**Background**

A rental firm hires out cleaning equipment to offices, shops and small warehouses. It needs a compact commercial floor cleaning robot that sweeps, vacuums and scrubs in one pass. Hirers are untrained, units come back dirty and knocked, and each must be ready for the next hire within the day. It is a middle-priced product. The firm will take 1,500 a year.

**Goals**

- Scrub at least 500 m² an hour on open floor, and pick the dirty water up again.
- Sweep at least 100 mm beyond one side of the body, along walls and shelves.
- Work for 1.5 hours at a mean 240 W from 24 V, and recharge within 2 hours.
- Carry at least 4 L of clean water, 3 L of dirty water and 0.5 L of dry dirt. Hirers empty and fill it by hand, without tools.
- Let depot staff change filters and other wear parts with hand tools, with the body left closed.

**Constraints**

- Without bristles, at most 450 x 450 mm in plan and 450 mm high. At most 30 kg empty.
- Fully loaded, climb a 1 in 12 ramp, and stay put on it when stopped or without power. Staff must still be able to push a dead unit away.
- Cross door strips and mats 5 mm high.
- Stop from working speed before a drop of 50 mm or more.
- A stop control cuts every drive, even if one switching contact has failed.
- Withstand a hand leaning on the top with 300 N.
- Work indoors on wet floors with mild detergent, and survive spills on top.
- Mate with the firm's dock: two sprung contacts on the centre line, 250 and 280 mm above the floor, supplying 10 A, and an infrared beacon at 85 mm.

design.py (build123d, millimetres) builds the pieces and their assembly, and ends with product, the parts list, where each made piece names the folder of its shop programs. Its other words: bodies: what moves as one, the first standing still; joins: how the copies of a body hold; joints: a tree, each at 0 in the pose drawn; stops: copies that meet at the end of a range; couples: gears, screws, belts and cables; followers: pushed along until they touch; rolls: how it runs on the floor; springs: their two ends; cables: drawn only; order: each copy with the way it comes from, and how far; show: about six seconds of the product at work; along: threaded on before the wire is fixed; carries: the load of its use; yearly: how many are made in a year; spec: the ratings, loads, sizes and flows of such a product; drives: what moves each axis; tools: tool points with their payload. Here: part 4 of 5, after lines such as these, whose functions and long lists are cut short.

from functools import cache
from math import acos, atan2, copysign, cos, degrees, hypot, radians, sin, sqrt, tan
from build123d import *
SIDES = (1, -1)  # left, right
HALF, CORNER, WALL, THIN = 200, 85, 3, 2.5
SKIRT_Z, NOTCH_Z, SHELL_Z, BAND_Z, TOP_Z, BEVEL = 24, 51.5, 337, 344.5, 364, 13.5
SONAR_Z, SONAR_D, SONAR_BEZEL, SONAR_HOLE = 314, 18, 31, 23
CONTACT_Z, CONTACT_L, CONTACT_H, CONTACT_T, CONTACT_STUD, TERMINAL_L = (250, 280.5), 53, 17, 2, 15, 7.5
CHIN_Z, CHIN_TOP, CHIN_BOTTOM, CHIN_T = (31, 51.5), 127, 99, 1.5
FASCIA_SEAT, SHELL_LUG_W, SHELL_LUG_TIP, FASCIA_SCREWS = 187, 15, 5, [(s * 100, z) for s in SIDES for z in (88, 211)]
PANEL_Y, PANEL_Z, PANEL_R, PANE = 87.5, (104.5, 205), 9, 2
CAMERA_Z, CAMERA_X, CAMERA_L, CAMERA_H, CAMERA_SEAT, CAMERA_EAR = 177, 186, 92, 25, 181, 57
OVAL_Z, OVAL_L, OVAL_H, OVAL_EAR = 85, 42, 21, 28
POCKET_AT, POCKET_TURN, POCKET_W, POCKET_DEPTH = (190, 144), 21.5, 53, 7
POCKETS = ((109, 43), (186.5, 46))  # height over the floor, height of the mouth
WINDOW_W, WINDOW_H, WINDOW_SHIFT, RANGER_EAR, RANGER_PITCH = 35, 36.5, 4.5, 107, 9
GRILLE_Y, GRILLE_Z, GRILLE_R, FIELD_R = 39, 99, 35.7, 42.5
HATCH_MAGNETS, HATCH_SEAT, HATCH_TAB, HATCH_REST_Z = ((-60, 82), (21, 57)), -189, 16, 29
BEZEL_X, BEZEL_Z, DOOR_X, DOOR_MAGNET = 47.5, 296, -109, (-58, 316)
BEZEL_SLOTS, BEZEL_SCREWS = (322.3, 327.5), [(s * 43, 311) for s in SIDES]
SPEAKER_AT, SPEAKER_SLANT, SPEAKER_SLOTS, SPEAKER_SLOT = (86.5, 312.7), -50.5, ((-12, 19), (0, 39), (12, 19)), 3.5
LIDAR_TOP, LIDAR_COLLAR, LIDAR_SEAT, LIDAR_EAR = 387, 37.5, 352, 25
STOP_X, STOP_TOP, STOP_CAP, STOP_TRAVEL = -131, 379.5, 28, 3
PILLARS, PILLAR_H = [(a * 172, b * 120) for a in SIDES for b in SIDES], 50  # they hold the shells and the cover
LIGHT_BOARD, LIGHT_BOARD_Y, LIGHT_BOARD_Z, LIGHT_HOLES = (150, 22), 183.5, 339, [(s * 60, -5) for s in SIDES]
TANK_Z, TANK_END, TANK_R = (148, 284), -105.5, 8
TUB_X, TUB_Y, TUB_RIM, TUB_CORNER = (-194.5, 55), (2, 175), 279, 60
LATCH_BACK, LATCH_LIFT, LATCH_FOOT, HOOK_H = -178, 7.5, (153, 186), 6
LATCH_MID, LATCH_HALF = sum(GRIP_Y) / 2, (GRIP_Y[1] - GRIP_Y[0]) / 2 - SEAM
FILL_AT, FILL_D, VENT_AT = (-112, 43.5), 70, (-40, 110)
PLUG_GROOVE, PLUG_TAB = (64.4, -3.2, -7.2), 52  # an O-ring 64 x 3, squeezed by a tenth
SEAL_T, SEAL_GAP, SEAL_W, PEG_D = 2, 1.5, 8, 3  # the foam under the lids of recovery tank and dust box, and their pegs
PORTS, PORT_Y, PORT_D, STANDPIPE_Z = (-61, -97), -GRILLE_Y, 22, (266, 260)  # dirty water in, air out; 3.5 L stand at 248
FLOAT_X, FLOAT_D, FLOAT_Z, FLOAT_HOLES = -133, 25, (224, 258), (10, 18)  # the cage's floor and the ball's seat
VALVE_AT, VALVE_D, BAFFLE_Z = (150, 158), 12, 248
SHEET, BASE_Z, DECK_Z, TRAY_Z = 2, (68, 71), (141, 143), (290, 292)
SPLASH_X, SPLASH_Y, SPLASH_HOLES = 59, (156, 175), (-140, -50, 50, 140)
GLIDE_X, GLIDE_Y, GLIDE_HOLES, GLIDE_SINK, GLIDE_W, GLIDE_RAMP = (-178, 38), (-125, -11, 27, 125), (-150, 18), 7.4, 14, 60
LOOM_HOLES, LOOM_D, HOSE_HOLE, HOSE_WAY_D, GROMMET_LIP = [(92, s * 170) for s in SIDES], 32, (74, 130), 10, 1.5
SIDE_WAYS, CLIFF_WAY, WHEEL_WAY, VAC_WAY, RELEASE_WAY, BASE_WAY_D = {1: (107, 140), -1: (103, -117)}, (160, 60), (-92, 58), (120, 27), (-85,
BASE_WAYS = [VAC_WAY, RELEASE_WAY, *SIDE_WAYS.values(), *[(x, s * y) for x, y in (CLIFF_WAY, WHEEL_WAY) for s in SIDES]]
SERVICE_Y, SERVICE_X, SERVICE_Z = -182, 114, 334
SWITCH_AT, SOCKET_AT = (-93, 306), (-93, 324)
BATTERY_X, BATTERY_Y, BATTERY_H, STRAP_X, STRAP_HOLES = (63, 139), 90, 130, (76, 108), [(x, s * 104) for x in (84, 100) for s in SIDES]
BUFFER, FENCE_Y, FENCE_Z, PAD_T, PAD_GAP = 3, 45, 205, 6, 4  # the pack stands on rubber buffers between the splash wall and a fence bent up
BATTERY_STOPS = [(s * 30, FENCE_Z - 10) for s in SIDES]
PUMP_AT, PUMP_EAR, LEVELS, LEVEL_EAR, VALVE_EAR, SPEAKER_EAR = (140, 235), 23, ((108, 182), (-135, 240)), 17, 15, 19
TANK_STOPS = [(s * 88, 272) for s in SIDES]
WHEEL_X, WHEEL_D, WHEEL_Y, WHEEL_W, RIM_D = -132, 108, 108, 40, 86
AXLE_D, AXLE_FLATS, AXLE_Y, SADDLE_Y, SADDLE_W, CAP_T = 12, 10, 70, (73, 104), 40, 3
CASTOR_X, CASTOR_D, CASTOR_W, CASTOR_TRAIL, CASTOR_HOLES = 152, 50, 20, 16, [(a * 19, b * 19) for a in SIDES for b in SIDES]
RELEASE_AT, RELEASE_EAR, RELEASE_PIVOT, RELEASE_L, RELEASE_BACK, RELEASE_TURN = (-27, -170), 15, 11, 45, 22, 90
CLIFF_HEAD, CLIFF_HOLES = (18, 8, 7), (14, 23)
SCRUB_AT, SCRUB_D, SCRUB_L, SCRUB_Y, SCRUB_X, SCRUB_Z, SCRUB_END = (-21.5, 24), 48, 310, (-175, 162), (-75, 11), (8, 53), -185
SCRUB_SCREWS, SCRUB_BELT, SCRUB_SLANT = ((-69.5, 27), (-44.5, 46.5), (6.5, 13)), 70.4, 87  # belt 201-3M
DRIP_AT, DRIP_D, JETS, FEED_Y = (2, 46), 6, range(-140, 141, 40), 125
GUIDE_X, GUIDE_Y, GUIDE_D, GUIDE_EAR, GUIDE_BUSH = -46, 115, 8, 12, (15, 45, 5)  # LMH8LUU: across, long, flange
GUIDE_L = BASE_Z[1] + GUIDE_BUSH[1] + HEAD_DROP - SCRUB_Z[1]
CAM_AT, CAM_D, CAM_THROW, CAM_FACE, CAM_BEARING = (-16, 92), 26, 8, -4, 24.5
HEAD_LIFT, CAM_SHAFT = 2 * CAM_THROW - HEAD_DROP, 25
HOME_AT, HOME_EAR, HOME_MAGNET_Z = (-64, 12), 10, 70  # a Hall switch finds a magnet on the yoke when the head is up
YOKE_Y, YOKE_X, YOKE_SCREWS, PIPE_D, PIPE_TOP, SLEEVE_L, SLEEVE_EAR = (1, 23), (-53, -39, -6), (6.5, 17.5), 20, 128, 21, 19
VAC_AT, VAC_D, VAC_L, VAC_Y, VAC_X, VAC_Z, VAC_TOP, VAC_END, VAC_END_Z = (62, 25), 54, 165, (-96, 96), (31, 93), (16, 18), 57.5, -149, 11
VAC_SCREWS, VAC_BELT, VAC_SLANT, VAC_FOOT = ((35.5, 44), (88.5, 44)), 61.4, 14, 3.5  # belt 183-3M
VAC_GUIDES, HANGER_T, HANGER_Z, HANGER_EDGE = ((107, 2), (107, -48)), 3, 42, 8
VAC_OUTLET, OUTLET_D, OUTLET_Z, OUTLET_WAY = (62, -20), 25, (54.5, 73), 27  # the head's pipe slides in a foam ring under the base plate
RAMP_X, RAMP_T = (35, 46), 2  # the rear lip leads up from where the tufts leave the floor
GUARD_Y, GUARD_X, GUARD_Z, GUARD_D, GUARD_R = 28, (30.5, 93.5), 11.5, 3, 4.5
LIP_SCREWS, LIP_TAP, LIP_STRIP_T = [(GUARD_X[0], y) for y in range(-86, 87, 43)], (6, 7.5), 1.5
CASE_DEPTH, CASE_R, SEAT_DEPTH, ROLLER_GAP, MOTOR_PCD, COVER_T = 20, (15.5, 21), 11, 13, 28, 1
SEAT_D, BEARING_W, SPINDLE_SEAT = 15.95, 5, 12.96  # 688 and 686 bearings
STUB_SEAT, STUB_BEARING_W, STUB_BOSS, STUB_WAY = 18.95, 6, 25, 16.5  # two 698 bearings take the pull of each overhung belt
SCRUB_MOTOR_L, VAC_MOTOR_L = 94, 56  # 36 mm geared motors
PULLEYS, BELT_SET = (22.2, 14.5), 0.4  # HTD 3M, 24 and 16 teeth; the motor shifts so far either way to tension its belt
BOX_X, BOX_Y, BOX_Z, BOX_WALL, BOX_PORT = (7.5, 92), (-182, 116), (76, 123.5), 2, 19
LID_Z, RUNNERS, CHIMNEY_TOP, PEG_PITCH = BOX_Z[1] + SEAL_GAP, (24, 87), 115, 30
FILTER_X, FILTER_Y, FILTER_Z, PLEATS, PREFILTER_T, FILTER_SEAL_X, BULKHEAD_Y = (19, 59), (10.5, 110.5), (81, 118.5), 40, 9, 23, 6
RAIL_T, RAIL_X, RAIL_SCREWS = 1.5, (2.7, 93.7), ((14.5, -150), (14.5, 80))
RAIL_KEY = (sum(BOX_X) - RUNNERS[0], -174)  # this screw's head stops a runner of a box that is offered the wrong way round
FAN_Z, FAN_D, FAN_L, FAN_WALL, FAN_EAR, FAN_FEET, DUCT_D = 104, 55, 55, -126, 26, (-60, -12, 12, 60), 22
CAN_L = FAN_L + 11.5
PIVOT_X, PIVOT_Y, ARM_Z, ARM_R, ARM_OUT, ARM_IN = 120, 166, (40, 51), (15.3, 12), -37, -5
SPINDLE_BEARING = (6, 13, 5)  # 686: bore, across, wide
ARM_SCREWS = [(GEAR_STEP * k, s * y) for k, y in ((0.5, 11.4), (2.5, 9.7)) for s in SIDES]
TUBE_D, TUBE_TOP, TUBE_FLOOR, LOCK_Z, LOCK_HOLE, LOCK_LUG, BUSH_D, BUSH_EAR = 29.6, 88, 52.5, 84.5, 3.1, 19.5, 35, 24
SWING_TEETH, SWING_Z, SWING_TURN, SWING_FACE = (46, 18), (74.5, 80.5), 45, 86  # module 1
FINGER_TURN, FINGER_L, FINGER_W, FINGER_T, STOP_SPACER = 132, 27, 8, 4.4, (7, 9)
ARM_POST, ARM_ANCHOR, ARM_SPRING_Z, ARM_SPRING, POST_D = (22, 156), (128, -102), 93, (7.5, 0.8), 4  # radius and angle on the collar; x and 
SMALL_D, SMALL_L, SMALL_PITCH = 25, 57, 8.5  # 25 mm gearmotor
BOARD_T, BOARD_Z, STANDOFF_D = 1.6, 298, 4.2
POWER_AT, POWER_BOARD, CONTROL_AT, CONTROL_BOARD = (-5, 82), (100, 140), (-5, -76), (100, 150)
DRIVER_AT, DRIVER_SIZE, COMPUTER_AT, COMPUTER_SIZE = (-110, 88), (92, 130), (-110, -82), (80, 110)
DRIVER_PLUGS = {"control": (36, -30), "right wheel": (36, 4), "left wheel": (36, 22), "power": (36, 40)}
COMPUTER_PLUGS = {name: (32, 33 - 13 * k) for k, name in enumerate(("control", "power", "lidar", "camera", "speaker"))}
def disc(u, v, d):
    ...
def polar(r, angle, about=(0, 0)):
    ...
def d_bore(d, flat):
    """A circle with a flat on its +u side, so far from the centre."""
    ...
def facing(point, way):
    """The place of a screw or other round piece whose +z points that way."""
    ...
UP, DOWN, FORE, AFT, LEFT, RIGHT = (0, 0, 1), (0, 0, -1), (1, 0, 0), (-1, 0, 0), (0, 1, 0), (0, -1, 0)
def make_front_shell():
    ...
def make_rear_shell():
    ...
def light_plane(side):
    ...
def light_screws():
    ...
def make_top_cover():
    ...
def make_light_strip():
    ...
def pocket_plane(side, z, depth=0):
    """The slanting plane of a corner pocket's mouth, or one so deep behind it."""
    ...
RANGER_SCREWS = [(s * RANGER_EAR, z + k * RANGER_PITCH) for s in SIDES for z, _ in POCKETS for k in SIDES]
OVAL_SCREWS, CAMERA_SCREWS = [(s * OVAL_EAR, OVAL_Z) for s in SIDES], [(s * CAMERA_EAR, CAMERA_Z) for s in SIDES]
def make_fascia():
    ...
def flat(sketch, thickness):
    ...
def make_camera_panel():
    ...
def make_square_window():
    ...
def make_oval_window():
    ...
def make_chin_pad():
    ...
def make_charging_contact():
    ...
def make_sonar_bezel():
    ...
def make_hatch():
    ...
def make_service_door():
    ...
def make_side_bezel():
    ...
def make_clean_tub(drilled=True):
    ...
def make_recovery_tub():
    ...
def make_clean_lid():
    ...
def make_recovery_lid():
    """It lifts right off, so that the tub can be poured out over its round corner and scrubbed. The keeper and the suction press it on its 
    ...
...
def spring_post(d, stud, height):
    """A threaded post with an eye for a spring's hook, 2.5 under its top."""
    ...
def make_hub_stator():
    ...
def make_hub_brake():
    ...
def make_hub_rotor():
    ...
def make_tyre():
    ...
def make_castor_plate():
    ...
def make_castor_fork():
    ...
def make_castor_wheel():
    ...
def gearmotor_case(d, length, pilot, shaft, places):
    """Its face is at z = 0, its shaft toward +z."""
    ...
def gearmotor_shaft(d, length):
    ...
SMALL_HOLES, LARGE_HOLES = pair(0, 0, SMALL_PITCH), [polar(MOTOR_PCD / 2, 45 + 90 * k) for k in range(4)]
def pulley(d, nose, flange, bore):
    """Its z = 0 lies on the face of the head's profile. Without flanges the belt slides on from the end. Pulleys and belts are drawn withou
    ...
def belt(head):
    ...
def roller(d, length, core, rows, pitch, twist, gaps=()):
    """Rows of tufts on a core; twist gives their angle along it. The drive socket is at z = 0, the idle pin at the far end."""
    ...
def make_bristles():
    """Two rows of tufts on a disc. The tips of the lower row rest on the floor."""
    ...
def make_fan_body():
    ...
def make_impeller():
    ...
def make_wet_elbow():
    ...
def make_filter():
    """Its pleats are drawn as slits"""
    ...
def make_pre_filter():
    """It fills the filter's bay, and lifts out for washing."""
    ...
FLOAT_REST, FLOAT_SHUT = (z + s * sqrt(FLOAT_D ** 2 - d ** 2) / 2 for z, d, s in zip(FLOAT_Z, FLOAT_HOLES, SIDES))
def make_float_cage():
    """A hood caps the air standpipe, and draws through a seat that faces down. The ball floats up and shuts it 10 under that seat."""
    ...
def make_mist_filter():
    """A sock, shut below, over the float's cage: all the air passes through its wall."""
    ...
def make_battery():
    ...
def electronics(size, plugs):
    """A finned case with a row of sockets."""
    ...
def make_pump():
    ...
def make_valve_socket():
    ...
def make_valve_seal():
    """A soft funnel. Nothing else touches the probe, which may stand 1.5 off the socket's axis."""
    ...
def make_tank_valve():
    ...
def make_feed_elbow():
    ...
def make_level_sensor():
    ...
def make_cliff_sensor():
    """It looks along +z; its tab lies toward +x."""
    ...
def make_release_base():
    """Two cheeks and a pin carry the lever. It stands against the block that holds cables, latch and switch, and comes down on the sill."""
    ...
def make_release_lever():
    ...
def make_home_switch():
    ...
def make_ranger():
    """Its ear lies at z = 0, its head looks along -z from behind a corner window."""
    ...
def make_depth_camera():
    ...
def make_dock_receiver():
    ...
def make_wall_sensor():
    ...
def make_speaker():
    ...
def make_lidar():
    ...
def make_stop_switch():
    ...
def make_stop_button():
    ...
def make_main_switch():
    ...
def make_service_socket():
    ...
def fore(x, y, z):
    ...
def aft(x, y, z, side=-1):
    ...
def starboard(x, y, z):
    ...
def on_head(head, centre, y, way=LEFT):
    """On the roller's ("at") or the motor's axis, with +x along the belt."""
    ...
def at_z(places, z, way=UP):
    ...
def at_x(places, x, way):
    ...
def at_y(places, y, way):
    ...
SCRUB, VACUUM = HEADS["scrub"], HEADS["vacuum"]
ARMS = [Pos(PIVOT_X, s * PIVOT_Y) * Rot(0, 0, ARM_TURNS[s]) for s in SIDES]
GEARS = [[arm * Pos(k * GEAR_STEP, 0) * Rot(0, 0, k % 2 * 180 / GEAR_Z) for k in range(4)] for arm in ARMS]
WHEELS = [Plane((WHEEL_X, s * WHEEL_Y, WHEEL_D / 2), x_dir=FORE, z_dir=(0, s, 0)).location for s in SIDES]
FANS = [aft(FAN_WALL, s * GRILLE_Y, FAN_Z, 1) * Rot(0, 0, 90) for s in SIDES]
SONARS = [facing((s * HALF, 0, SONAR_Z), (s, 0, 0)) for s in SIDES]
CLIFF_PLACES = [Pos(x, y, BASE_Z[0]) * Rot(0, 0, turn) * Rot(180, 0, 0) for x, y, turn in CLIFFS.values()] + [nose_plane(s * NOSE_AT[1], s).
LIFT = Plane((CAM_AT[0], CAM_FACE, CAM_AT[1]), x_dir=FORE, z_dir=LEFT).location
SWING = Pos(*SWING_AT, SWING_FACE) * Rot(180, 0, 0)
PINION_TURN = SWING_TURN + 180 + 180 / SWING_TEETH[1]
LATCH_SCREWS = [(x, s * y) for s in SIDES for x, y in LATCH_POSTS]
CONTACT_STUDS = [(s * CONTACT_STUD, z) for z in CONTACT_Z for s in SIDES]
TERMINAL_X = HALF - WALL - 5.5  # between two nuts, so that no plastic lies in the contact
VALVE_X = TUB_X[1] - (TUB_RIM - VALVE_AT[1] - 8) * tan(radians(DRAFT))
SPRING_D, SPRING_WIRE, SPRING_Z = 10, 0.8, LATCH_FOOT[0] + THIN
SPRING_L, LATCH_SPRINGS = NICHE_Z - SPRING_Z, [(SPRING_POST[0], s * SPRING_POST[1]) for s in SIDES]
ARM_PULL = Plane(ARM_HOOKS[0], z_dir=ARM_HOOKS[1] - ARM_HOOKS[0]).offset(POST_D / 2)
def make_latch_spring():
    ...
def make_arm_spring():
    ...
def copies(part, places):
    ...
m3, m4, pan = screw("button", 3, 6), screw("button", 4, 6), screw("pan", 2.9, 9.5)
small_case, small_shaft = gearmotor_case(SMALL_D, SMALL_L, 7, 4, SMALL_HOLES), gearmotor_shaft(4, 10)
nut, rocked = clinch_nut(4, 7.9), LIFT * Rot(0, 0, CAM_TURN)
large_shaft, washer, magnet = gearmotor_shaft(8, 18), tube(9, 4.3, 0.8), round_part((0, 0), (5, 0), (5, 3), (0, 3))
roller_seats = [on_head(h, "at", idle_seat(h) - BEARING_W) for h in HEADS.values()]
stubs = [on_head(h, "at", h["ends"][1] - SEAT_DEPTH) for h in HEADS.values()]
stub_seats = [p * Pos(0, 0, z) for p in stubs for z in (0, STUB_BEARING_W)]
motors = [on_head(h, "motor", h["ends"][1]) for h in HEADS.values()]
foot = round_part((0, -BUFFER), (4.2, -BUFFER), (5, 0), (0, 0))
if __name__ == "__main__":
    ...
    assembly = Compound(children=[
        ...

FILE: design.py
        *copies(make_glide_strip(), [Pos(0, y, DECK_Z[1]) for y in GLIDE_Y]),  # Glide strip
        *copies(screw("sunk", 3, 8), at_z(GLIDE_SCREWS, TANK_Z[0] - 0.34)),  # Glide screw
        *copies(foot, at_x(TANK_STOPS, SPLASH_X - SHEET / 2, FORE)),  # Tank stop

        *copies(make_hub_stator(), WHEELS),  # Hub stator
        *copies(make_hub_brake(), WHEELS),  # Hub brake
        *copies(make_hub_rotor(), WHEELS),  # Hub rotor
        *copies(make_tyre(), WHEELS),  # Tyre
        *copies(make_axle_saddle(), [Pos(WHEEL_X, s * sum(SADDLE_Y) / 2) for s in SIDES]),  # Axle saddle
        *copies(make_axle_cap(), [Pos(WHEEL_X, s * sum(SADDLE_Y) / 2, (WHEEL_D - AXLE_FLATS) / 2 - CAP_T) for s in SIDES]),  # Axle cap
        *copies(screw("cap", 5, 30), at_z(SADDLE_SCREWS, (WHEEL_D - AXLE_FLATS) / 2 - CAP_T, DOWN)),  # Axle screw
        Pos(CASTOR_X, 0) * make_castor_plate(),  # Castor plate-1
        Pos(CASTOR_X, 0) * make_castor_fork(),  # Castor fork-1
        facing((CASTOR_X - CASTOR_TRAIL, 0, CASTOR_D / 2), LEFT) * make_castor_wheel(),  # Castor wheel-1
        *copies(m4, at_z(CASTOR_SCREWS, BASE_Z[0] - WALL, DOWN)),  # Castor screw
        *copies(make_cliff_bracket(), [Pos(0, s * NOSE_Y) for s in SIDES]),  # Cliff bracket
        *copies(m3, at_z(NOSE_SCREWS, BASE_Z[1])),  # Cliff bracket screw
        *copies(make_cliff_sensor(), CLIFF_PLACES),  # Cliff sensor
        *copies(m3, [place * Pos(u, 0, WALL) for place in CLIFF_PLACES for u in CLIFF_HOLES]),  # Cliff screw
        Pos(*RELEASE_AT, BASE_Z[1]) * make_release_base(),  # Release base-1
        Pos(*RELEASE_AT, BASE_Z[1]) * make_release_lever(),  # Release lever-1
        *copies(m3, at_z(RELEASE_SCREWS, BASE_Z[1] + WALL)),  # Release screw

        Location() * make_scrub_housing(),  # Scrub housing-1
        *copies(round_part((0, -8), (DRIP_D / 2 - 0.4, -8), (DRIP_D / 2 + 0.4, -6), (DRIP_D / 2 + 0.4, -0.5), (0, -0.5)), at_y([DRIP_AT], SCRUB_Y[0], RIGHT) + at_y([DRIP_AT], SCRUB_Y[1], LEFT)),  # Gallery plug
        *copies(make_jet(), [place.location for place in jet_places()]),  # Jet
        Location() * make_rear_squeegee(),  # Rear squeegee-1
        Location() * make_front_squeegee(),  # Front squeegee-1
        Location() * make_scrub_drive_case(),  # Scrub drive case-1
        Location() * make_scrub_end_block(),  # Scrub end block-1
        *copies(screw("button", 4, 20), at_y(SCRUB_SCREWS, SCRUB_END, RIGHT)),  # Scrub block screw
        on_head(SCRUB, "at", SCRUB_Y[1] - ROLLER_GAP, RIGHT) * roller(SCRUB_D, SCRUB_L, 28, 6, 9, lambda z: 0.6 * z),  # Scrub roller-1
        motors[0] * gearmotor_case(36, SCRUB_MOTOR_L, 22, 8, LARGE_HOLES),  # Scrub motor-1
        motors[0] * large_shaft,  # Scrub motor shaft-1
        on_head(SCRUB, "at", SCRUB_Y[1] + 7.5) * belt(SCRUB),  # Scrub belt-1
        starboard(0, SCRUB_Y[1] + CASE_DEPTH + COVER_T, 0) * make_scrub_belt_cover(),  # Scrub belt cover-1
        fore(SCRUB_X[1], FEED_Y, DRIP_AT[1]) * Rot(0, 0, -90) * make_feed_elbow(),  # Feed elbow-1
        Pos(PORTS[0], PORT_Y, PIPE_FOOT) * make_suction_pipe(),  # Suction pipe-1
        Location() * make_yoke(),  # Yoke-1
        *copies(screw("button", 4, 8), at_z([(GUIDE_X, y) for y in YOKE_SCREWS], SCRUB_Z[1] + SHEET)),  # Yoke screw
        facing((YOKE_X[1] - SHEET / 2, HOME_AT[1], HOME_MAGNET_Z), AFT) * flat(disc(0, 0, 6), 3),  # Home magnet-1
        Pos(*HOME_AT, BASE_Z[1]) * make_home_switch(),  # Home switch-1
        *copies(m3, at_z(HOME_SCREWS, BASE_Z[1] + WALL)),  # Home screw
        *copies(make_guide_post(), at_z(GUIDES, SCRUB_Z[1])),  # Guide post
        *copies(make_guide_bush(), [Pos(x, y, BASE_Z[1]) for x, y in GUIDES]),  # Guide bush
        *copies(screw("button", 3, 8), at_z(GUIDE_SCREWS, BASE_Z[1] + GUIDE_BUSH[2])),  # Guide screw
        *copies(make_lift_bracket(), [Location(), Pos(2 * CAM_AT[0], CAM_BEARING + CAM_FACE + SHEET) * Rot(0, 0, 180)]),  # Lift bracket
        *copies(screw("button", 4, 5), at_z(LIFT_FOOT, BASE_Z[1] + SHEET)),  # Lift bracket screw
        LIFT * small_case,  # Lift motor-1
        rocked * gearmotor_shaft(4, CAM_SHAFT),  # Lift motor shaft-1
        *copies(m3, at_y(pair(*CAM_AT, SMALL_PITCH), CAM_FACE + SHEET, LEFT)),  # Lift motor screw
        rocked * Pos(0, 0, -CAM_FACE) * make_lift_cam(),  # Lift cam-1

        Location() * make_vacuum_housing(),  # Vacuum housing-1
        Location() * make_vacuum_hanger(),  # Vacuum hanger-1
        *copies(screw("button", 4, 10), at_x(HANGER_SCREWS, VAC_X[1] + HANGER_T, FORE)),  # Hanger screw
        *copies(hexagon(10, 6, 5.2), at_z(VAC_GUIDES, SCRUB_Z[1] - HANGER_T, DOWN)),  # Guide nut
        Pos(*VAC_OUTLET, OUTLET_Z[0]) * make_outlet_pipe(),  # Outlet pipe-1
        Pos(*VAC_OUTLET, BASE_Z[0] - PIPE_SEAL) * make_outlet_seal(),  # Outlet seal-1
        Location() * make_vacuum_lip(),  # Vacuum lip-1
        Location() * make_lip_strip(),  # Lip strip-1
        *copies(screw("button", 3, 8), at_z(LIP_SCREWS, VAC_Z[0] - RAMP_T - LIP_STRIP_T, DOWN)),  # Lip screw
        *copies(make_guard_bar(), [Pos(0, s * GUARD_Y) for s in SIDES]),  # Guard bar
        Location() * make_vacuum_drive_case(),  # Vacuum drive case-1
        Location() * make_vacuum_end_block(),  # Vacuum end block-1
        *copies(screw("cap", 4, 60), at_y(VAC_SCREWS, VAC_END, RIGHT)),  # Vacuum block screw
        # Its V rows sweep the dirt to the middle. The tufts are drawn as short as the floor bends them
        on_head(VACUUM, "at", VAC_Y[1] - ROLLER_GAP, RIGHT) * roller(2 * VAC_AT[1], VAC_L, 22, 4, 5, lambda z: -1.1 * abs(z - VAC_L / 2), [VAC_Y[1] - ROLLER_GAP + s * GUARD_Y for s in SIDES]),  # Vacuum roller-1
        motors[1] * gearmotor_case(36, VAC_MOTOR_L, 22, 8, LARGE_HOLES),  # Vacuum motor-1
        motors[1] * large_shaft,  # Vacuum motor shaft-1
        on_head(VACUUM, "at", VAC_Y[1] + 7.5) * belt(VACUUM),  # Vacuum belt-1
        starboard(0, VAC_Y[1] + CASE_DEPTH + COVER_T, 0) * make_vacuum_belt_cover(),  # Vacuum belt cover-1

        *copies(screw("button", 4, 12), [p for h in HEADS.values() for p in at_y(h["screws"], h["ends"][1] + WALL, LEFT)]),  # Case screw
        *copies(screw("button", 3, 8), [p for h in HEADS.values() for p in at_y(motor_screws(h), h["ends"][1] + WALL, LEFT)]),  # Roller motor screw
        *copies(pan, [p for h in HEADS.values() for p in at_y(cover_screws(h), h["ends"][1] + CASE_DEPTH + COVER_T, LEFT)]),  # Belt cover screw
        *copies(tube(10.6, 8, BEARING_W), roller_seats),  # Roller inner ring
        *copies(tube(16, 10.7, BEARING_W), roller_seats),  # Roller outer ring
        *copies(tube(11.5, 8, STUB_BEARING_W), stub_seats),  # Stub inner ring
        *copies(tube(19, 11.6, STUB_BEARING_W), stub_seats),  # Stub outer ring
        *copies(make_drive_stub(), stubs),  # Drive stub
        *copies(round_part((0, 0), (1.2, 0), (1.5, 0.3), (1.5, 17.7), (1.2, 18), (0, 18)), [p * Pos(-9, 0, STUB_PIN) * Rot(0, 90, 0) for p in stubs]),  # Drive pin
        *copies(pulley(PULLEYS[0], 1, 0, d_bore(PULLEY_BORE, STUB_FLAT[0])), [p * Pos(0, 0, SEAT_DEPTH) for p in stubs]),  # Roller pulley
        *copies(pulley(PULLEYS[1], 5, 1.5, MOTOR_BORE), motors),  # Motor pulley

        *copies(make_brush_arm(), ARMS),  # Brush arm
        *copies(make_arm_lid(), ARMS),  # Arm lid
        *copies(screw("pan", 2.2, 6.5), [arm * p for arm in ARMS for p in at_z(ARM_SCREWS, ARM_Z[0], DOWN)]),  # Arm lid screw
        *copies(small_case, [arm * Pos(0, 0, TUBE_FLOOR) * Rot(180, 0, 90) for arm in ARMS]),  # Brush motor
        *copies(small_shaft, [arm * Pos(0, 0, TUBE_FLOOR) * Rot(180, 0, 0) for arm in ARMS]),  # Brush motor shaft
        *copies(screw("sunk", 3, 8), [arm * p for arm in ARMS for p in at_z(pair(0, 0, 0, SMALL_PITCH), ARM_Z[1] - 1.96, DOWN)]),  # Brush motor screw
        *copies(make_keyed_gear(), [g[0] for g in GEARS]),  # Keyed gear
        *copies(make_spindle_gear(), [g[3] for g in GEARS]),  # Spindle gear
        *copies(make_idler_gear(), [g[k] for g in GEARS for k in (1, 2)]),  # Idler gear
        *copies(make_brush_spindle(), [g[3] for g in GEARS]),  # Brush spindle
        *copies(tube(8.2, *SPINDLE_BEARING[::2]), [g[3] * Pos(0, 0, SPINDLE_Z[1]) for g in GEARS]),  # Spindle inner ring
        *copies(tube(SPINDLE_BEARING[1], 8.3, SPINDLE_BEARING[2]), [g[3] * Pos(0, 0, SPINDLE_Z[1]) for g in GEARS]),  # Spindle outer ring
        *copies(make_brush_hub(), [g[3] for g in GEARS]),  # Brush hub
        *copies(make_bristles(), [g[3] for g in GEARS]),  # Bristles
        *copies(screw("button", 3, 12), [g[3] * facing((0, 0, SPINDLE_Z[0] - 6), DOWN) for g in GEARS]),  # Brush screw
        *copies(make_pivot_bush(), [Pos(PIVOT_X, s * PIVOT_Y) for s in SIDES]),  # Pivot bush
        *copies(m4, at_z(BUSH_SCREWS, BASE_Z[0] - WALL, DOWN)),  # Bush screw
        ARMS[0] * make_arm_collar(),  # Arm collar-1
        Pos(*COLLAR_SCREW, BASE_Z[1] + WALL) * m4,  # Collar screw-1
        ARMS[1] * make_swing_gear(),  # Swing gear-1
        ARMS[1] * make_swing_collar(),  # Swing collar-1
        ARMS[1] * Pos(*polar(*ARM_POST), TUBE_TOP) * spring_post(3, 6, ARM_SPRING_Z + 2.5 - TUBE_TOP),  # Spring post-1
        Pos(*ARM_ANCHOR, BASE_Z[1]) * spring_post(4, 5, ARM_SPRING_Z + 2.5 - BASE_Z[1]),  # Spring anchor-1
        ARM_PULL.location * make_arm_spring(),  # Arm spring-1
        *copies(screw("set", 3, 6), [arm * facing((LOCK_LUG - 0.3, 0, LOCK_Z), FORE) for arm in ARMS]),  # Lock screw
        Pos(*FINGER_STOP, BASE_Z[1]) * tube(STOP_SPACER[0], 4.2, STOP_SPACER[1]),  # Stop spacer-1
        Pos(*FINGER_STOP, BASE_Z[1] + STOP_SPACER[1]) * screw("cap", 4, 12),  # Arm stop-1
        Location() * make_swing_bracket(),  # Swing bracket-1
        *copies(m4, at_z(SWING_FOOT, BASE_Z[1] + SHEET)),  # Swing bracket screw
        SWING * small_case,  # Swing motor-1
        SWING * Rot(0, 0, -PINION_TURN) * small_shaft,  # Swing motor shaft-1
        *copies(m3, at_z(pair(*SWING_AT, SMALL_PITCH), SWING_FACE - SHEET, DOWN)),  # Swing motor screw
        Pos(*SWING_AT) * Rot(0, 0, PINION_TURN) * make_swing_pinion(),  # Swing pinion-1

        Location() * make_dust_rail(),  # Dust rail-1
        *copies(m3, at_z(RAIL_SCREWS, BASE_Z[0], DOWN)),  # Rail screw
        Pos(*RAIL_KEY, BASE_Z[1] + RAIL_T) * screw("cap", 3, 5),  # Rail key-1
        *copies(make_box_gasket(), [Pos(*VAC_OUTLET, BASE_Z[1] + RAIL_T), fore(RAIL_X[0] + RAIL_T, GRILLE_Y, FAN_Z)]),  # Box gasket
        Location() * make_dust_box(),  # Dust box-1
        Location() * make_dust_lid(),  # Dust lid-1
        Pos(0, 0, LID_Z - SEAL_T) * make_lid_seal(),  # Lid seal-1
        Location() * make_filter(),  # Filter-1
        fore(FILTER_SEAL_X, 0, 0) * make_filter_seal(),  # Filter seal-1
        fore(FILTER_X[1], 0, 0) * make_pre_filter(),  # Pre-filter-1
        fore(FAN_WALL + SHEET, GRILLE_Y, FAN_Z) * make_dry_duct(),  # Dry duct-1
        Pos(0, PORT_Y) * make_wet_elbow(),  # Wet elbow-1
        Location() * make_fan_bracket(),  # Fan bracket-1
        *copies(m4, at_z(FAN_FOOT, BASE_Z[1] + SHEET)),  # Fan bracket screw
        *copies(make_fan_cradle(), FANS),  # Fan cradle
        *copies(make_fan_body(), [p * Pos(0, 0, 4) for p in FANS]),  # Fan body
        *copies(make_impeller(), [p * Pos(0, 0, 4) for p in FANS]),  # Impeller
        *copies(make_fan_can(), FANS),  # Fan can
        *copies(make_fan_seal(), [aft(FAN_WALL - CAN_L, s * GRILLE_Y, FAN_Z, s) for s in SIDES]),  # Fan seal
        *copies(m3, at_x(FAN_SCREWS, FAN_WALL - THIN, AFT)),  # Fan screw
        *copies(make_port_sleeve(), [Pos(x, PORT_Y, DECK_Z[0]) for x in PORTS]),  # Port sleeve
        *copies(m3, at_z(SLEEVE_SCREWS, DECK_Z[0] - WALL, DOWN)),  # Sleeve screw
        Pos(PORTS[0], PORT_Y, DECK_Z[0] - SLEEVE_L - PIPE_SEAL) * make_pipe_seal(),  # Pipe seal-1
        Pos(sum(PORTS) / 2, PORT_Y, DECK_Z[1]) * make_port_gasket(),  # Port gasket-1

        Location() * make_clean_tub(),  # Clean tub-1
        Location() * make_recovery_tub(),  # Recovery tub-1
        Location() * make_clean_lid(),  # Clean lid-1
        Location() * make_recovery_lid(),  # Recovery lid-1
        Pos(0, 0, TUB_RIM - SEAL_T) * make_recovery_seal(),  # Recovery seal-1
        Location() * make_left_tank_face(),  # Left tank face-1
        Location() * make_right_tank_face(),  # Right tank face-1
        Pos(*FILL_AT, TUB_RIM + THIN) * make_tank_plug(),  # Tank plug-1
        Pos(*FILL_AT, TUB_RIM + THIN + sum(PLUG_GROOVE[1:]) / 2) * Torus(33.5, 1.5),  # Plug seal-1
        fore(VALVE_X, *VALVE_AT) * make_tank_valve(),  # Tank valve-1
        Pos(0, PORT_Y) * make_float_cage(),  # Float cage-1
        Pos(FLOAT_X, PORT_Y, FLOAT_REST) * Sphere(FLOAT_D / 2),  # Float ball-1
        Pos(FLOAT_X, PORT_Y) * make_mist_filter(),  # Mist filter-1
        *copies(make_latch(), [Pos(0, s * LATCH_MID) for s in SIDES]),  # Latch
        *copies(make_latch_spring(), at_z(LATCH_SPRINGS, SPRING_Z)),  # Latch spring
        *copies(washer, at_z(LATCH_SCREWS, LATCH_FOOT[0], DOWN)),  # Latch washer
        *copies(pan, at_z(LATCH_SCREWS, LATCH_FOOT[0] - 0.8, DOWN)),  # Latch screw
        fore(SPLASH_X + SHEET / 2, *VALVE_AT) * make_valve_socket(),  # Valve socket-1
        fore(SPLASH_X + SHEET / 2, *VALVE_AT) * make_valve_seal(),  # Valve seal-1
        fore(SPLASH_X + SHEET / 2, *PUMP_AT) * make_pump(),  # Pump-1
        *copies(make_level_sensor(), [fore(SPLASH_X + SHEET / 2, y, z) for y, z in LEVELS]),  # Level sensor
        *copies(m3, at_x(WALL_SCREWS, SPLASH_X + SHEET / 2 + WALL, FORE)),  # Wall screw

        Pos(0, 0, DECK_Z[1]) * make_battery(),  # Battery-1
        Location() * make_battery_strap(),  # Battery strap-1
        Pos(sum(STRAP_X) / 2, 0, DECK_Z[1] + BATTERY_H + PAD_GAP - PAD_T) * make_battery_pad(),  # Battery pad-1
        *copies(foot, at_x(BATTERY_STOPS, BATTERY_X[0] - BUFFER, AFT) + at_x(BATTERY_STOPS, BATTERY_X[1] + BUFFER, FORE)),  # Battery stop
        *copies(m4, at_z(STRAP_HOLES, DECK_Z[1] + SHEET)),  # Strap screw
        *copies(tube(STANDOFF_D, 3, 8), at_z(BOARD_SCREWS, TRAY_Z[0])),  # Standoff
        Pos(*POWER_AT, BOARD_Z) * make_power_board(),  # Power board-1
        Pos(*CONTROL_AT, BOARD_Z) * make_control_board(),  # Control board-1
        *copies(m3, at_z(BOARD_SCREWS, BOARD_Z + BOARD_T)),  # Board screw

        Pos(*DRIVER_AT, TRAY_Z[1]) * electronics(DRIVER_SIZE, DRIVER_PLUGS),  # Wheel driver-1
        Pos(*COMPUTER_AT, TRAY_Z[1]) * electronics(COMPUTER_SIZE, COMPUTER_PLUGS),  # Computer-1
        *copies(m4, at_z(UNIT_SCREWS, TRAY_Z[1] + SHEET)),  # Unit screw
        starboard(SWITCH_AT[0], SERVICE_Y, SWITCH_AT[1]) * make_main_switch(),  # Main switch-1
        starboard(SOCKET_AT[0], SERVICE_Y, SOCKET_AT[1]) * make_service_socket(),  # Service socket-1
        starboard(SOCKET_AT[0], SERVICE_Y + SHEET + 3, SOCKET_AT[1]) * hexagon(15, 12, 3),  # Socket nut-1
        starboard(SPEAKER_AT[0], SERVICE_Y, SPEAKER_AT[1]) * make_speaker(),  # Speaker-1
        *copies(m3, at_y(SPEAKER_SCREWS, SERVICE_Y - WALL, RIGHT)),  # Speaker screw
        Location() * make_side_bezel(),  # Side bezel-1
        Plane((0, SERVICE_Y + SHEET, BEZEL_SCREWS[0][1]), x_dir=AFT, z_dir=LEFT).location * make_wall_sensor(),  # Wall sensor-1
        *copies(screw("pan", 2.9, 13), at_y(BEZEL_SCREWS, SERVICE_Y + 2 * SHEET, LEFT)),  # Bezel screw

        Location() * make_front_shell(),  # Front shell-1
        Location() * make_rear_shell(),  # Rear shell-1
        *copies(m4, at_z(TAB_SCREWS, BASE_Z[0] - WALL, DOWN)),  # Shell screw
        *copies(make_pillar(), [Pos(x, y, TRAY_Z[1] + WALL) for x, y in PILLARS]),  # Pillar
        Location() * make_fascia(),  # Fascia-1
        *copies(pan, at_x(FASCIA_SCREWS, FASCIA_SEAT - THIN, AFT)),  # Fascia screw
        fore(HALF - PANE, 0, CAMERA_Z) * make_camera_panel(),  # Camera panel-1
        fore(HALF - PANE, 0, OVAL_Z) * make_oval_window(),  # Oval window-1
        *copies(make_square_window(), [pocket_plane(s, z, POCKET_DEPTH).location * Pos(s * WINDOW_SHIFT, 0) for s in SIDES for z, _ in POCKETS]),  # Square window
        *copies(make_ranger(), [aft(FASCIA_SEAT, s * RANGER_EAR, z, s) for s in SIDES for z, _ in POCKETS]),  # Ranger
        aft(CAMERA_SEAT, 0, CAMERA_Z) * make_depth_camera(),  # Depth camera-1
        aft(FASCIA_SEAT, 0, OVAL_Z) * make_dock_receiver(),  # Dock receiver-1
        *copies(pan, at_x(RANGER_SCREWS + OVAL_SCREWS, FASCIA_SEAT - WALL, AFT) + at_x(CAMERA_SCREWS, CAMERA_SEAT - WALL, AFT)),  # Sensor screw
        fore(HALF - CHIN_T, 0, CHIN_Z[0]) * make_chin_pad(),  # Chin pad-1
        *copies(make_charging_contact(), [fore(HALF - CONTACT_T, 0, z) for z in CONTACT_Z]),  # Charging contact
        *copies(round_part((0, -12), (2, -12), (2, 0), (0, 0)), at_x(CONTACT_STUDS, HALF - CONTACT_T, FORE)),  # Contact stud
        *copies(washer, at_x(CONTACT_STUDS, HALF - WALL - 1.5, AFT)),  # Contact washer
        *copies(hexagon(7, 4, 3.2), at_x(CONTACT_STUDS, HALF - WALL - 2.3, AFT) + at_x(CONTACT_STUDS[::2], TERMINAL_X - 0.8, AFT)),  # Contact nut
        *copies(make_ring_terminal(), [aft(TERMINAL_X, y, z, 1) for y, z in CONTACT_STUDS[::2]]),  # Ring terminal
        *copies(make_sonar_bezel(), SONARS),  # Sonar bezel
        *copies(round_part((0, -22), (SONAR_D / 2, -22), (SONAR_D / 2, 1.8, 0.5), (0, 1.8)), SONARS),  # Sonar
        Location() * make_hatch(),  # Hatch-1
        Location() * make_service_door(),  # Service door-1
        *copies(magnet, at_y(HATCH_MAGNETS, HATCH_SEAT, RIGHT) + at_y([DOOR_MAGNET], SERVICE_Y, RIGHT)),  # Magnet

        Location() * make_top_cover(),  # Top cover-1
        *copies(screw("button", 4, 8), at_z(PILLARS, TRAY_Z[1] + WALL + PILLAR_H + THIN)),  # Cover screw
        *copies(round_part((0, -5), (5, -5), (5.28, -4), (5.3, 0), (0, 0)), at_z(PILLARS, TOP_Z)),  # Screw cap
        *copies(make_light_strip(), [light_plane(s).offset(-PANE).location for s in SIDES]),  # Light strip
        *copies(make_light_board(), [Rot(0, 0, turn) * Pos(0, LIGHT_BOARD_Y, LIGHT_BOARD_Z) for turn in (0, 180)]),  # Light board
        *copies(pan, at_z(light_screws(), LIGHT_BOARD_Z, DOWN)),  # Light screw
        Pos(0, 0, LIDAR_SEAT) * make_lidar(),  # Lidar-1
        Pos(0, 0, TOP_Z - 1.1) * Torus(19.5, 1),  # Lidar seal-1
        *copies(pan, at_z(pair(0, 0, 0, LIDAR_EAR), LIDAR_SEAT - WALL, DOWN)),  # Lidar screw
        Pos(STOP_X, 0, TOP_Z) * make_stop_switch(),  # Stop switch-1
        Pos(STOP_X, 0, TOP_Z) * make_stop_button(),  # Stop button-1
        Pos(STOP_X, 0, TOP_Z - THIN - 4) * hexagon(25, 22, 4),  # Stop nut-1
    ])


# ---- The product

PALE, BLACK, DARK, COATED = "#d8d7df plastic", "#17171a plastic", "#34333a plastic", "black paint"
DIPPED = "#1b1b1e paint"  # black cathodic dip coat
STEEL, ALLOY, ACETAL, NYLON, PBT = "steel DC01", "aluminium 6063-T6", "acetal (POM)", "PA6-GF30", "PBT-GF30"


def made(material, finish, *names, **words):
    return {n: {"folder": n.lower().replace(" ", "_"), "material": material, "finish": finish, **words} for n in names}


def standard(size, *names, **words):
    return {n: {"bought": size, **words} for n in names}


def stainless(size, *names):
    """A2, for the wet. Machine screws have a locking patch, and bearings two seals."""
    return standard(size, *names, finish="stainless steel")


def bought(what, finish, grams, **words):
    return {"bought": what, "finish": finish, "grams": grams, **words}


def thread(male, d, pitch, start, end, places=((0, 0),)):
    return [{"male": male, "d": d, "pitch": pitch, "from": [x, y, start], "to": [x, y, end]} for x, y in places]


def gearmotor(name, what, grams, places):
    return {name: bought(what, "steel", grams, threads=thread(False, 3, 0.5, 0, -6, places)), name + " shaft": bought(what, "steel", 2 if places is SMALL_HOLES else 11)}


def some(name, *numbers):
    return [f"{name}-{n}" for n in numbers]


def span(name, last, first=1):
    return some(name, *range(first, last + 1))


def one(*names):
    return [f"{n}-1" for n in names]


def each(k, *names):
    return [f"{n}-{k}" for n in names]


def put(items, way=None, travel=0, **words):
    items = [items] if isinstance(items, str) else items
    return {"put": items, **({"from": way, "travel": travel} if way else {}), **words}


def group(name, way, travel, *steps, **words):
    """Built aside, then put in as one."""
    return [{"group": name, "steps": [s for step in steps for s in (step if isinstance(step, list) else [step])]}, put("@" + name, way, travel, **words)]


def hinge(name, on, at, axis, **words):
    return {"name": name, "type": "hinge", "on": on, "moves": name, "at": list(at), "axis": axis, **words}


def slide(name, on, at, axis, travel, start=0, **words):
    return {"name": name, "type": "slide", "on": on, "moves": name, "at": list(at), "axis": axis, "range": [start, travel], **words}


def drive(joint, by, rated, peak, speed, brake=False):
    return {"joint": joint, "by": by, "rated": rated, "peak": peak, "speed": speed, "brake": brake}


HUB_MOTOR = "4 inch brushless hub motor with PU tyre, encoder and spring-applied brake with cable release, 24 V 60 W, 2 N m"
RELEASE = "brake release lever for two Bowden cables, latching, with interlock switch"
CASTOR, STOP = "swivel castor 50 x 20, plate 50 x 50", "emergency stop button 22 mm, two NC contacts"
FAN = "brushless flow-through suction motor for floor washers, sealed winding and driver, 24 V 70 W, 15 kPa"
FLOAT, SOCKET = "float shut-off for a wet vacuum, cage and 25 mm ball", "blind-mate coupling body with funnel seal and barb for 4 mm hose"
SIDE_NAMES = {1: "left", 2: "right"}

PIECES = {
    **made("ABS", PALE, "Front shell", "Rear shell", "Hatch", "Left tank face", "Right tank face", "Sonar bezel"),
    **made("ABS", "#c6c5ce plastic", "Side bezel", "Service door"),
    **made("ABS", "#b9b9c2 plastic", "Clean tub", "Recovery tub", "Clean lid", "Recovery lid"),
    **made("ABS", BLACK, "Port sleeve", "Fan can", "Dust lid"),
    **made("PC-ABS", BLACK, "Top cover"), **made("PC-ABS", DARK, "Fascia"),
    **made("acrylic", "#55f6f6 plastic", "Light strip"), **made("PC", "clear", "Dust box"),
    **made("acrylic", "#5b5e66 plastic", "Camera panel"), **made("acrylic", "#121214 plastic", "Square window", "Oval window"),
    **made("PP", "#47474b plastic", "Brush hub"), **made("PVC", "#77797d plastic", "Dry duct", "Suction pipe", "Outlet pipe"),
    **made(ACETAL, "#d8480f plastic", "Latch"),
    **made(ACETAL, "white plastic", "Idler gear", "Swing gear", "Lift cam", "Glide strip", "Tank keeper"),
    **made("sintered steel", "steel", "Keyed gear", "Spindle gear", "Swing pinion"),
    **made(ACETAL, BLACK, "Pivot bush", "Arm collar"),
    **made(NYLON, BLACK, "Brush arm", "Swing collar"),
    **made(PBT, BLACK, "Arm lid", "Scrub drive case", "Vacuum drive case", "Scrub end block", "Vacuum end block"),  # their bearing seats don't swell in the wet
    **made(STEEL, COATED, "Base plate", "Axle cap"), **made(STEEL, DIPPED, "Cliff bracket", "Vacuum hanger"),
    **made(STEEL, "zinc steel", "Upright", "Deck", "Side frame", "Splash wall", "Tray", "Battery strap", "Dust rail", "Fan bracket", "Lift bracket", "Swing bracket", "Yoke"),
    **made("aluminium 5052-H32", DIPPED, "Scrub belt cover", "Vacuum belt cover"),
    **made(ALLOY, DIPPED, "Scrub housing", "Vacuum housing", "Axle saddle"),
    **made("stainless steel 303", "stainless steel", "Drive stub", "Brush spindle"),
    **made("stainless steel 304", "stainless steel", "Latch spring", "Arm spring", "Lip strip"), **made("stainless steel 304", DIPPED, "Guard bar"),
    **made("phosphor bronze", "#d6c1ba nickel", "Charging contact"),
    **made("rubber EPDM", "#2c2c30 rubber", "Chin pad", "Rear squeegee", "Front squeegee", "Vacuum lip", "Fan cradle"),
    **made("foam", "black foam", "Port gasket", "Box gasket", "Pipe seal", "Outlet seal", "Battery pad", "Lid seal", "Filter seal", "Recovery seal", "Fan seal"),
    **made("PP", "#3d6fb5 plastic", "Tank plug"),
    **made("FR4", "green", "Power board", "Control board", "Light board"),

    **stainless("ISO7380 M4x6", "Upright screw", "Deck screw", "Frame screw", "Splash wall screw", "Tray screw", "Castor screw", "Bush screw", "Collar screw",
               "Swing bracket screw", "Fan bracket screw", "Strap screw", "Unit screw", "Shell screw"),
    **stainless("ISO7380 M3x6", "Cliff screw", "Cliff bracket screw", "Release screw", "Home screw", "Lift motor screw", "Swing motor screw", "Rail screw", "Fan screw", "Sleeve screw",
               "Wall screw", "Board screw", "Speaker screw", "Keeper screw"),
    **stainless("ISO7380 M3x8", "Roller motor screw", "Guide screw", "Lip screw"), **stainless("ISO7380 M3x12", "Brush screw"), **stainless("ISO7380 M4x5", "Lift bracket screw"),
    **stainless("ISO7380 M4x8", "Yoke screw", "Cover screw"), **stainless("ISO7380 M4x10", "Hanger screw"), **stainless("ISO7380 M4x12", "Case screw"), **stainless("ISO4032 M6", "Guide nut"),
    **standard("ISO7380 M4x20", "Scrub block screw", finish="blackened steel"),  # blackened A2
    **stainless("ISO4762 M4x60", "Vacuum block screw"), **stainless("ISO4762 M4x12", "Arm stop"), **stainless("ISO4762 M3x5", "Rail key"),
    **standard("CLINCH M4", "Upright nut", "Deck nut", "Frame nut", "Splash wall nut", "Tray nut"),
    **standard("ORING 64x3", "Plug seal", material="rubber EPDM"), **standard("ORING 37x2", "Lidar seal", material="rubber EPDM"),
    **stainless("ISO4762 M5x30", "Axle screw"), **standard("CLINCH M5", "Axle nut"), **stainless("ISO10642 M3x8", "Glide screw", "Brush motor screw"), **stainless("ISO4026 M3x6", "Lock screw"),
    **stainless("TAPPING 2.9x9.5", "Belt cover screw", "Latch screw", "Fascia screw", "Sensor screw", "Light screw", "Lidar screw"),
    **stainless("TAPPING 2.9x13", "Bezel screw"), **stainless("TAPPING 2.2x6.5", "Arm lid screw"),
    **stainless("ISO7089 M4", "Latch washer", "Contact washer"), **stainless("ISO4032 M4", "Contact nut"), **stainless("ISO2338 3x18", "Drive pin"),
    **stainless("BEARING 688", "Roller inner ring", "Roller outer ring"), **stainless("BEARING 686", "Spindle inner ring", "Spindle outer ring"),
    **stainless("BEARING 698", "Stub inner ring", "Stub outer ring"),
    **standard("STANDOFF M3x8", "Standoff"), **standard("MAGNET 10x3", "Magnet"), **standard("MAGNET 6x3", "Home magnet"),
    **standard("FOOT 10x3", "Tank stop", "Battery stop"), **standard("SWITCH rocker", "Main switch"),
    "Pillar": bought("hex spacer M4 x 50, male-female", "zinc steel", 20, material="steel", threads=thread(True, 4, 0.7, 0, -7) + thread(False, 4, 0.7, PILLAR_H, PILLAR_H - 10)),
    "Guide post": bought(f"headed guide shaft 8 g6 x {GUIDE_L}, hardened, M6 stud", "stainless steel", 33, material="stainless steel", threads=thread(True, 6, 1, 0, -11)),
    "Guide bush": bought("flanged linear ball bushing LMH8LUU, stainless, sealed", "stainless steel", 43, material="stainless steel"),
    "Jet": bought(f"screw-in orifice M3, bore {JET_D}, with a thread lock patch", "stainless steel", 0.2, material="stainless steel", threads=thread(True, 3, 0.5, 0, -JET_L)),
    "Spring post": bought("spring anchor post M3", "stainless steel", 1.2, material="stainless steel", threads=thread(True, 3, 0.5, 0, -6)),
    "Spring anchor": bought("spring anchor post M4", "stainless steel", 3, material="stainless steel", threads=thread(True, 4, 0.7, 0, -5)),
    "Stop spacer": bought("round spacer 7 x 4.2 x 9", "stainless steel", 1.7, material="stainless steel"),
    "Screw cap": bought("flush hole plug 10.6", "#17171a rubber", 0.5, material="silicone"),
    "Gallery plug": bought("rubber sealing plug for a 6 mm bore", "black rubber", 0.3, material="rubber EPDM"),
    **{name: bought(f"rubber grommet for a {d} mm hole", "black rubber", grams, material="rubber EPDM")
       for name, d, grams in (("Base grommet", BASE_WAY_D, 0.6), ("Loom grommet", LOOM_D, 1.5), ("Hose grommet", HOSE_WAY_D, 0.4))},
    "Ring terminal": bought("flag ring terminal M4 for 1.5 mm2", "nickel", 1, material="brass"),
    "Socket nut": bought("panel nut M12 x 1", "nickel", 2, threads=thread(False, 12, 1, 0, 3)),
    "Contact stud": bought("weld stud M4 x 12", "brass", 1.2, material="brass", threads=thread(True, 4, 0.7, 0, -12)),

    "Hub stator": bought(HUB_MOTOR, "blackened steel", 620), "Hub brake": bought(HUB_MOTOR, "blackened steel", 180),
    "Hub rotor": bought(HUB_MOTOR, COATED, 680), "Tyre": bought(HUB_MOTOR, "black rubber", 160, material="rubber"),
    "Release base": bought(RELEASE, BLACK, 45), "Release lever": bought(RELEASE, "#c0281e plastic", 12),
    "Castor plate": bought(CASTOR, "blackened steel", 85), "Castor fork": bought(CASTOR, "blackened steel", 70), "Castor wheel": bought(CASTOR, "black rubber", 42),
    **gearmotor("Scrub motor", "planetary geared motor 36 mm, 24 V 40 W, 14 to 1, 450 rpm", 430, LARGE_HOLES),
    **gearmotor("Vacuum motor", "planetary geared motor 36 mm, 24 V 25 W, 3.7 to 1, 1500 rpm", 260, LARGE_HOLES),
    **gearmotor("Brush motor", "spur geared motor 25 mm, 24 V 6 W, 34 to 1, 150 rpm", 92, SMALL_HOLES),
    **gearmotor("Swing motor", "spur geared motor 25 mm with encoder, 24 V 3 W, 226 to 1, 20 rpm", 100, SMALL_HOLES),
    **gearmotor("Lift motor", "spur geared motor 25 mm with encoder and long shaft, 24 V 3 W, 226 to 1, 20 rpm", 100, SMALL_HOLES),
    "Roller pulley": bought("toothed pulley HTD 3M, 24 teeth, no flanges, D bore 8", "aluminium", 14, material="aluminium"),
    "Motor pulley": bought("toothed pulley HTD 3M, 16 teeth, two flanges, D bore 8", "aluminium", 5, material="aluminium"),
    "Scrub belt": bought("toothed belt HTD 201-3M-9", "black rubber", 5, material="rubber"), "Vacuum belt": bought("toothed belt HTD 183-3M-9", "black rubber", 4, material="rubber"),
    "Scrub roller": bought("tufted nylon roller brush 48 x 310", BLACK, 230), "Vacuum roller": bought(f"tufted nylon roller brush {VAC_D} x {VAC_L}, V rows", DARK, 90),
    "Bristles": bought("tufted nylon side brush 225", "#404044 plastic", 24),
    "Fan body": bought(FAN, DARK, 190), "Impeller": bought(FAN, "aluminium", 30),
    "Wet elbow": bought("elbow hose 22 x 2 with cuff, 90 degrees", "black rubber", 9, material="rubber EPDM"),
    "Filter": bought("mini-pleat filter element H12, 100 x 37.5 x 40, 0.1 m2", "white plastic", 38),
    "Pre-filter": bought("washable open-cell foam filter with a mesh face, 106 x 45 x 9", "black foam", 3, material="foam"), "Mist filter": bought("open-cell foam filter sock", "black foam", 2, material="foam"),
    "Float cage": bought(FLOAT, "white plastic", 22, material="PP"), "Float ball": bought(FLOAT, "white plastic", 4.5, material="PP"),
    "Pump": bought("peristaltic pump 24 V 5 W, 50 mL/min", "white plastic", 110),
    "Tank valve": bought("valved coupling insert with strainer", "white plastic", 4, material="ABS"),
    "Valve socket": bought(SOCKET, "white plastic", 6), "Valve seal": bought(SOCKET, "#e8ecee rubber", 0.5, material="silicone"),
    "Feed elbow": bought("elbow barb M5 for 4 mm hose", "nickel", 6, threads=thread(True, 5, 0.8, 0, -5.5)),
    "Battery": bought("lithium battery pack 24 V 19 Ah, 30 A, with protection board, thermistor and XT60 socket", "#2f5fa8 plastic", 4180),
    "Wheel driver": bought("two-channel hub motor servo driver, 24 V 10 A, CAN, with brake outputs and heat sink", DIPPED, 380),
    "Computer": bought("navigation computer with inertial unit, 12 V 10 W, with heat sink", "aluminium", 260),
    "Lidar": bought("2D lidar 5 V 1 W", "#1b1b1e plastic", 47), "Depth camera": bought("structured-light depth camera, USB, 5 V 2 W", "#2b2b2f plastic", 60),
    "Ranger": bought("line laser range sensor, RS-485, 5 V 0.5 W", BLACK, 18), "Wall sensor": bought("line laser wall sensor, RS-485, 5 V 0.5 W", "#08080a plastic", 22),
    "Dock receiver": bought("infrared docking receiver 5 V", BLACK, 6), "Cliff sensor": bought("infrared time-of-flight cliff sensor 5 V", BLACK, 4),
    "Sonar": bought("sealed ultrasonic sensor 5 V", PALE, 12), "Level sensor": bought("capacitive water level sensor 5 V", BLACK, 9), "Home switch": bought("Hall proximity switch 5 V", BLACK, 3),
    "Speaker": bought("loudspeaker 30 mm, 4 ohm 3 W", "#1c2230 plastic", 16), "Service socket": bought("panel socket USB type C", BLACK, 5, threads=thread(True, 12, 1, 0, -12)),
    "Stop switch": bought(STOP, "#e0606c plastic", 28, threads=thread(True, 22, 1, 0, -16)), "Stop button": bought(STOP, "#e0606c plastic", 6),
    "Stop nut": bought("panel nut M22 x 1", "nickel", 4, threads=thread(False, 22, 1, 0, 4)),
}


def roller_parts(k):
    """What turns with the scrub (1) or the vacuum roller (2)."""
    return each(k, "Drive stub", "Drive pin", "Roller pulley", "Roller inner ring") + span("Stub inner ring", 2 * k, 2 * k - 1)


BODIES = {
    "frame": one("Base plate"),
    "castor": one("Castor fork"), "castor wheel": one("Castor wheel"),
    "scrub head": one("Scrub housing", "Rear squeegee", "Front squeegee", "Scrub drive case", "Scrub end block", "Scrub motor", "Scrub belt", "Scrub belt cover", "Feed elbow", "Suction pipe", "Yoke", "Home magnet")
    + span("Jet", len(JETS)) + span("Gallery plug", 2) + span("Scrub block screw", 3) + span("Yoke screw", 2) + span("Guide post", 2) + span("Case screw", 3) + span("Roller motor screw", 4) + span("Belt cover screw", 2) + span("Stub outer ring", 2) + ["Roller outer ring-1"],
    "scrub roller": one("Scrub roller") + roller_parts(1), "scrub motor": one("Scrub motor shaft", "Motor pulley"),
    "lift cam": one("Lift cam", "Lift motor shaft"),
    "vacuum head": one("Vacuum housing", "Vacuum hanger", "Outlet pipe", "Vacuum lip", "Lip strip", "Vacuum drive case", "Vacuum end block", "Vacuum motor", "Vacuum belt", "Vacuum belt cover")
    + span("Lip screw", len(LIP_SCREWS)) + span("Hanger screw", 2) + span("Guide post", 4, 3) + span("Guide nut", 2) + span("Guard bar", 2) + span("Vacuum block screw", 2) + span("Case screw", 5, 4) + span("Roller motor screw", 8, 5)
    + span("Belt cover screw", 4, 3) + span("Stub outer ring", 4, 3) + ["Roller outer ring-2"],
    "vacuum roller": one("Vacuum roller") + roller_parts(2), "vacuum motor": ["Vacuum motor shaft-1", "Motor pulley-2"],
    "brush arm": each(2, "Brush arm", "Arm lid", "Brush motor", "Spindle outer ring", "Lock screw") + span("Arm lid screw", 8, 5) + span("Brush motor screw", 4, 3) + one("Swing collar", "Spring post"),
    "swing gear": one("Swing gear"), "swing motor": one("Swing motor shaft", "Swing pinion"),
    "clean tank": one("Clean tub", "Clean lid", "Left tank face", "Tank plug", "Plug seal", "Tank valve", "Latch spring") + span("Latch washer", 2) + span("Latch screw", 2),
    "recovery tank": one("Recovery tub", "Recovery lid", "Recovery seal", "Right tank face", "Float cage", "Mist filter") + each(2, "Latch spring") + span("Latch washer", 4, 3) + span("Latch screw", 4, 3),
    "float": one("Float ball"), "brake release": one("Release lever"),
    "dust box": one("Dust box", "Dust lid", "Lid seal", "Filter", "Filter seal", "Pre-filter"), "hatch": one("Hatch") + span("Magnet", 2), "service door": ["Service door-1", "Magnet-3"], "stop button": one("Stop button"),
}
NUTS = {"Base plate-1": span("Axle nut", 8), "Deck-1": span("Deck nut", 13), "Splash wall-1": span("Splash wall nut", 8), "Tray-1": span("Tray nut", 12),
        **{f"Upright-{k}": span("Upright nut", 2 * k, 2 * k - 1) for k in range(1, 5)}, **{f"Side frame-{k}": span("Frame nut", 3 * k, 3 * k - 2) for k in range(1, 4)}}
JOINS = [
    *[[a, b, "glue"] for b, items in {
        "Fascia-1": one("Camera panel", "Oval window") + span("Square window", 4), "Top cover-1": span("Light strip", 2),
        "Front shell-1": one("Chin pad", "Sonar bezel"), "Rear shell-1": ["Sonar bezel-2"], "Sonar bezel-1": ["Sonar-1"], "Sonar bezel-2": ["Sonar-2"],
        "Hatch-1": span("Magnet", 2), "Service door-1": ["Magnet-3"], "Clean tub-1": one("Tank valve"), "Splash wall-1": span("Tank stop", 2) + span("Battery stop", 2),
        "Recovery lid-1": one("Recovery seal"), "Filter-1": one("Filter seal"), "Fan can-1": ["Fan seal-1"], "Fan can-2": ["Fan seal-2"], "Yoke-1": one("Home magnet"),
        "Swing motor shaft-1": one("Swing pinion"), "Deck-1": one("Port gasket") + span("Battery stop", 4, 3), "Port sleeve-1": one("Pipe seal"), "Dust rail-1": span("Box gasket", 2), "Battery strap-1": one("Battery pad"),
        "Scrub housing-1": one("Suction pipe"), "Vacuum housing-1": one("Outlet pipe") + span("Guard bar", 2), "Base plate-1": one("Outlet seal"), "Dust lid-1": one("Lid seal")}.items() for a in items],
    *[[a, b, "press"] for b, items in {
        "Scrub housing-1": span("Gallery plug", 2), "Top cover-1": span("Screw cap", 4) + one("Lidar seal"),
        "Scrub drive case-1": span("Stub outer ring", 2), "Scrub end block-1": ["Roller outer ring-1"],
        "Vacuum drive case-1": span("Stub outer ring", 4, 3), "Vacuum end block-1": ["Roller outer ring-2"],
        "Fan cradle-1": one("Dry duct"), "Fan cradle-2": one("Wet elbow"), "Port sleeve-2": one("Wet elbow"),
        "Clean lid-1": one("Plug seal"), "Tank plug-1": one("Plug seal"), "Recovery tub-1": one("Float cage"), "Float cage-1": one("Mist filter")}.items() for a in items],
    ["Recovery lid-1", "Recovery tub-1", "rests"], ["Lid seal-1", "Dust box-1", "rests"],
    # Self-clinching nuts and standoffs: the sheet flows into a groove in their shanks
    *[[a, b, "press"] for b, items in {**NUTS, "Tray-1": NUTS["Tray-1"] + span("Standoff", 8)}.items() for a in items],
    # The clean tank's lid and both tanks' faces are hot-plate welded, the contacts' studs welded by capacitor discharge.
    *[[a, b, "weld"] for b, items in {"Clean tub-1": one("Clean lid", "Left tank face"), "Recovery tub-1": one("Right tank face"),
                                      "Charging contact-1": span("Contact stud", 2), "Charging contact-2": span("Contact stud", 4, 3)}.items() for a in items],
    *[[a, b, "snap"] for b, items in {"Base plate-1": span("Base grommet", len(BASE_WAYS)), "Deck-1": span("Loom grommet", 2) + one("Hose grommet"),
                                      "Tray-1": span("Loom grommet", 4, 3) + one("Main switch")}.items() for a in items],
]
ARM_TRAVEL, FLOAT_TRAVEL, BOX_TRAVEL = -ARM_IN - ARM_OUT, FLOAT_SHUT - FLOAT_REST, HALF + BOX_Y[1] + 15
ARM_FOLD = degrees(acos((RAIL_X[1] + FINGER_W / 2 - PIVOT_X) / FINGER_L)) - ARM_OUT - FINGER_TURN  # until the collar's finger meets the dust rail
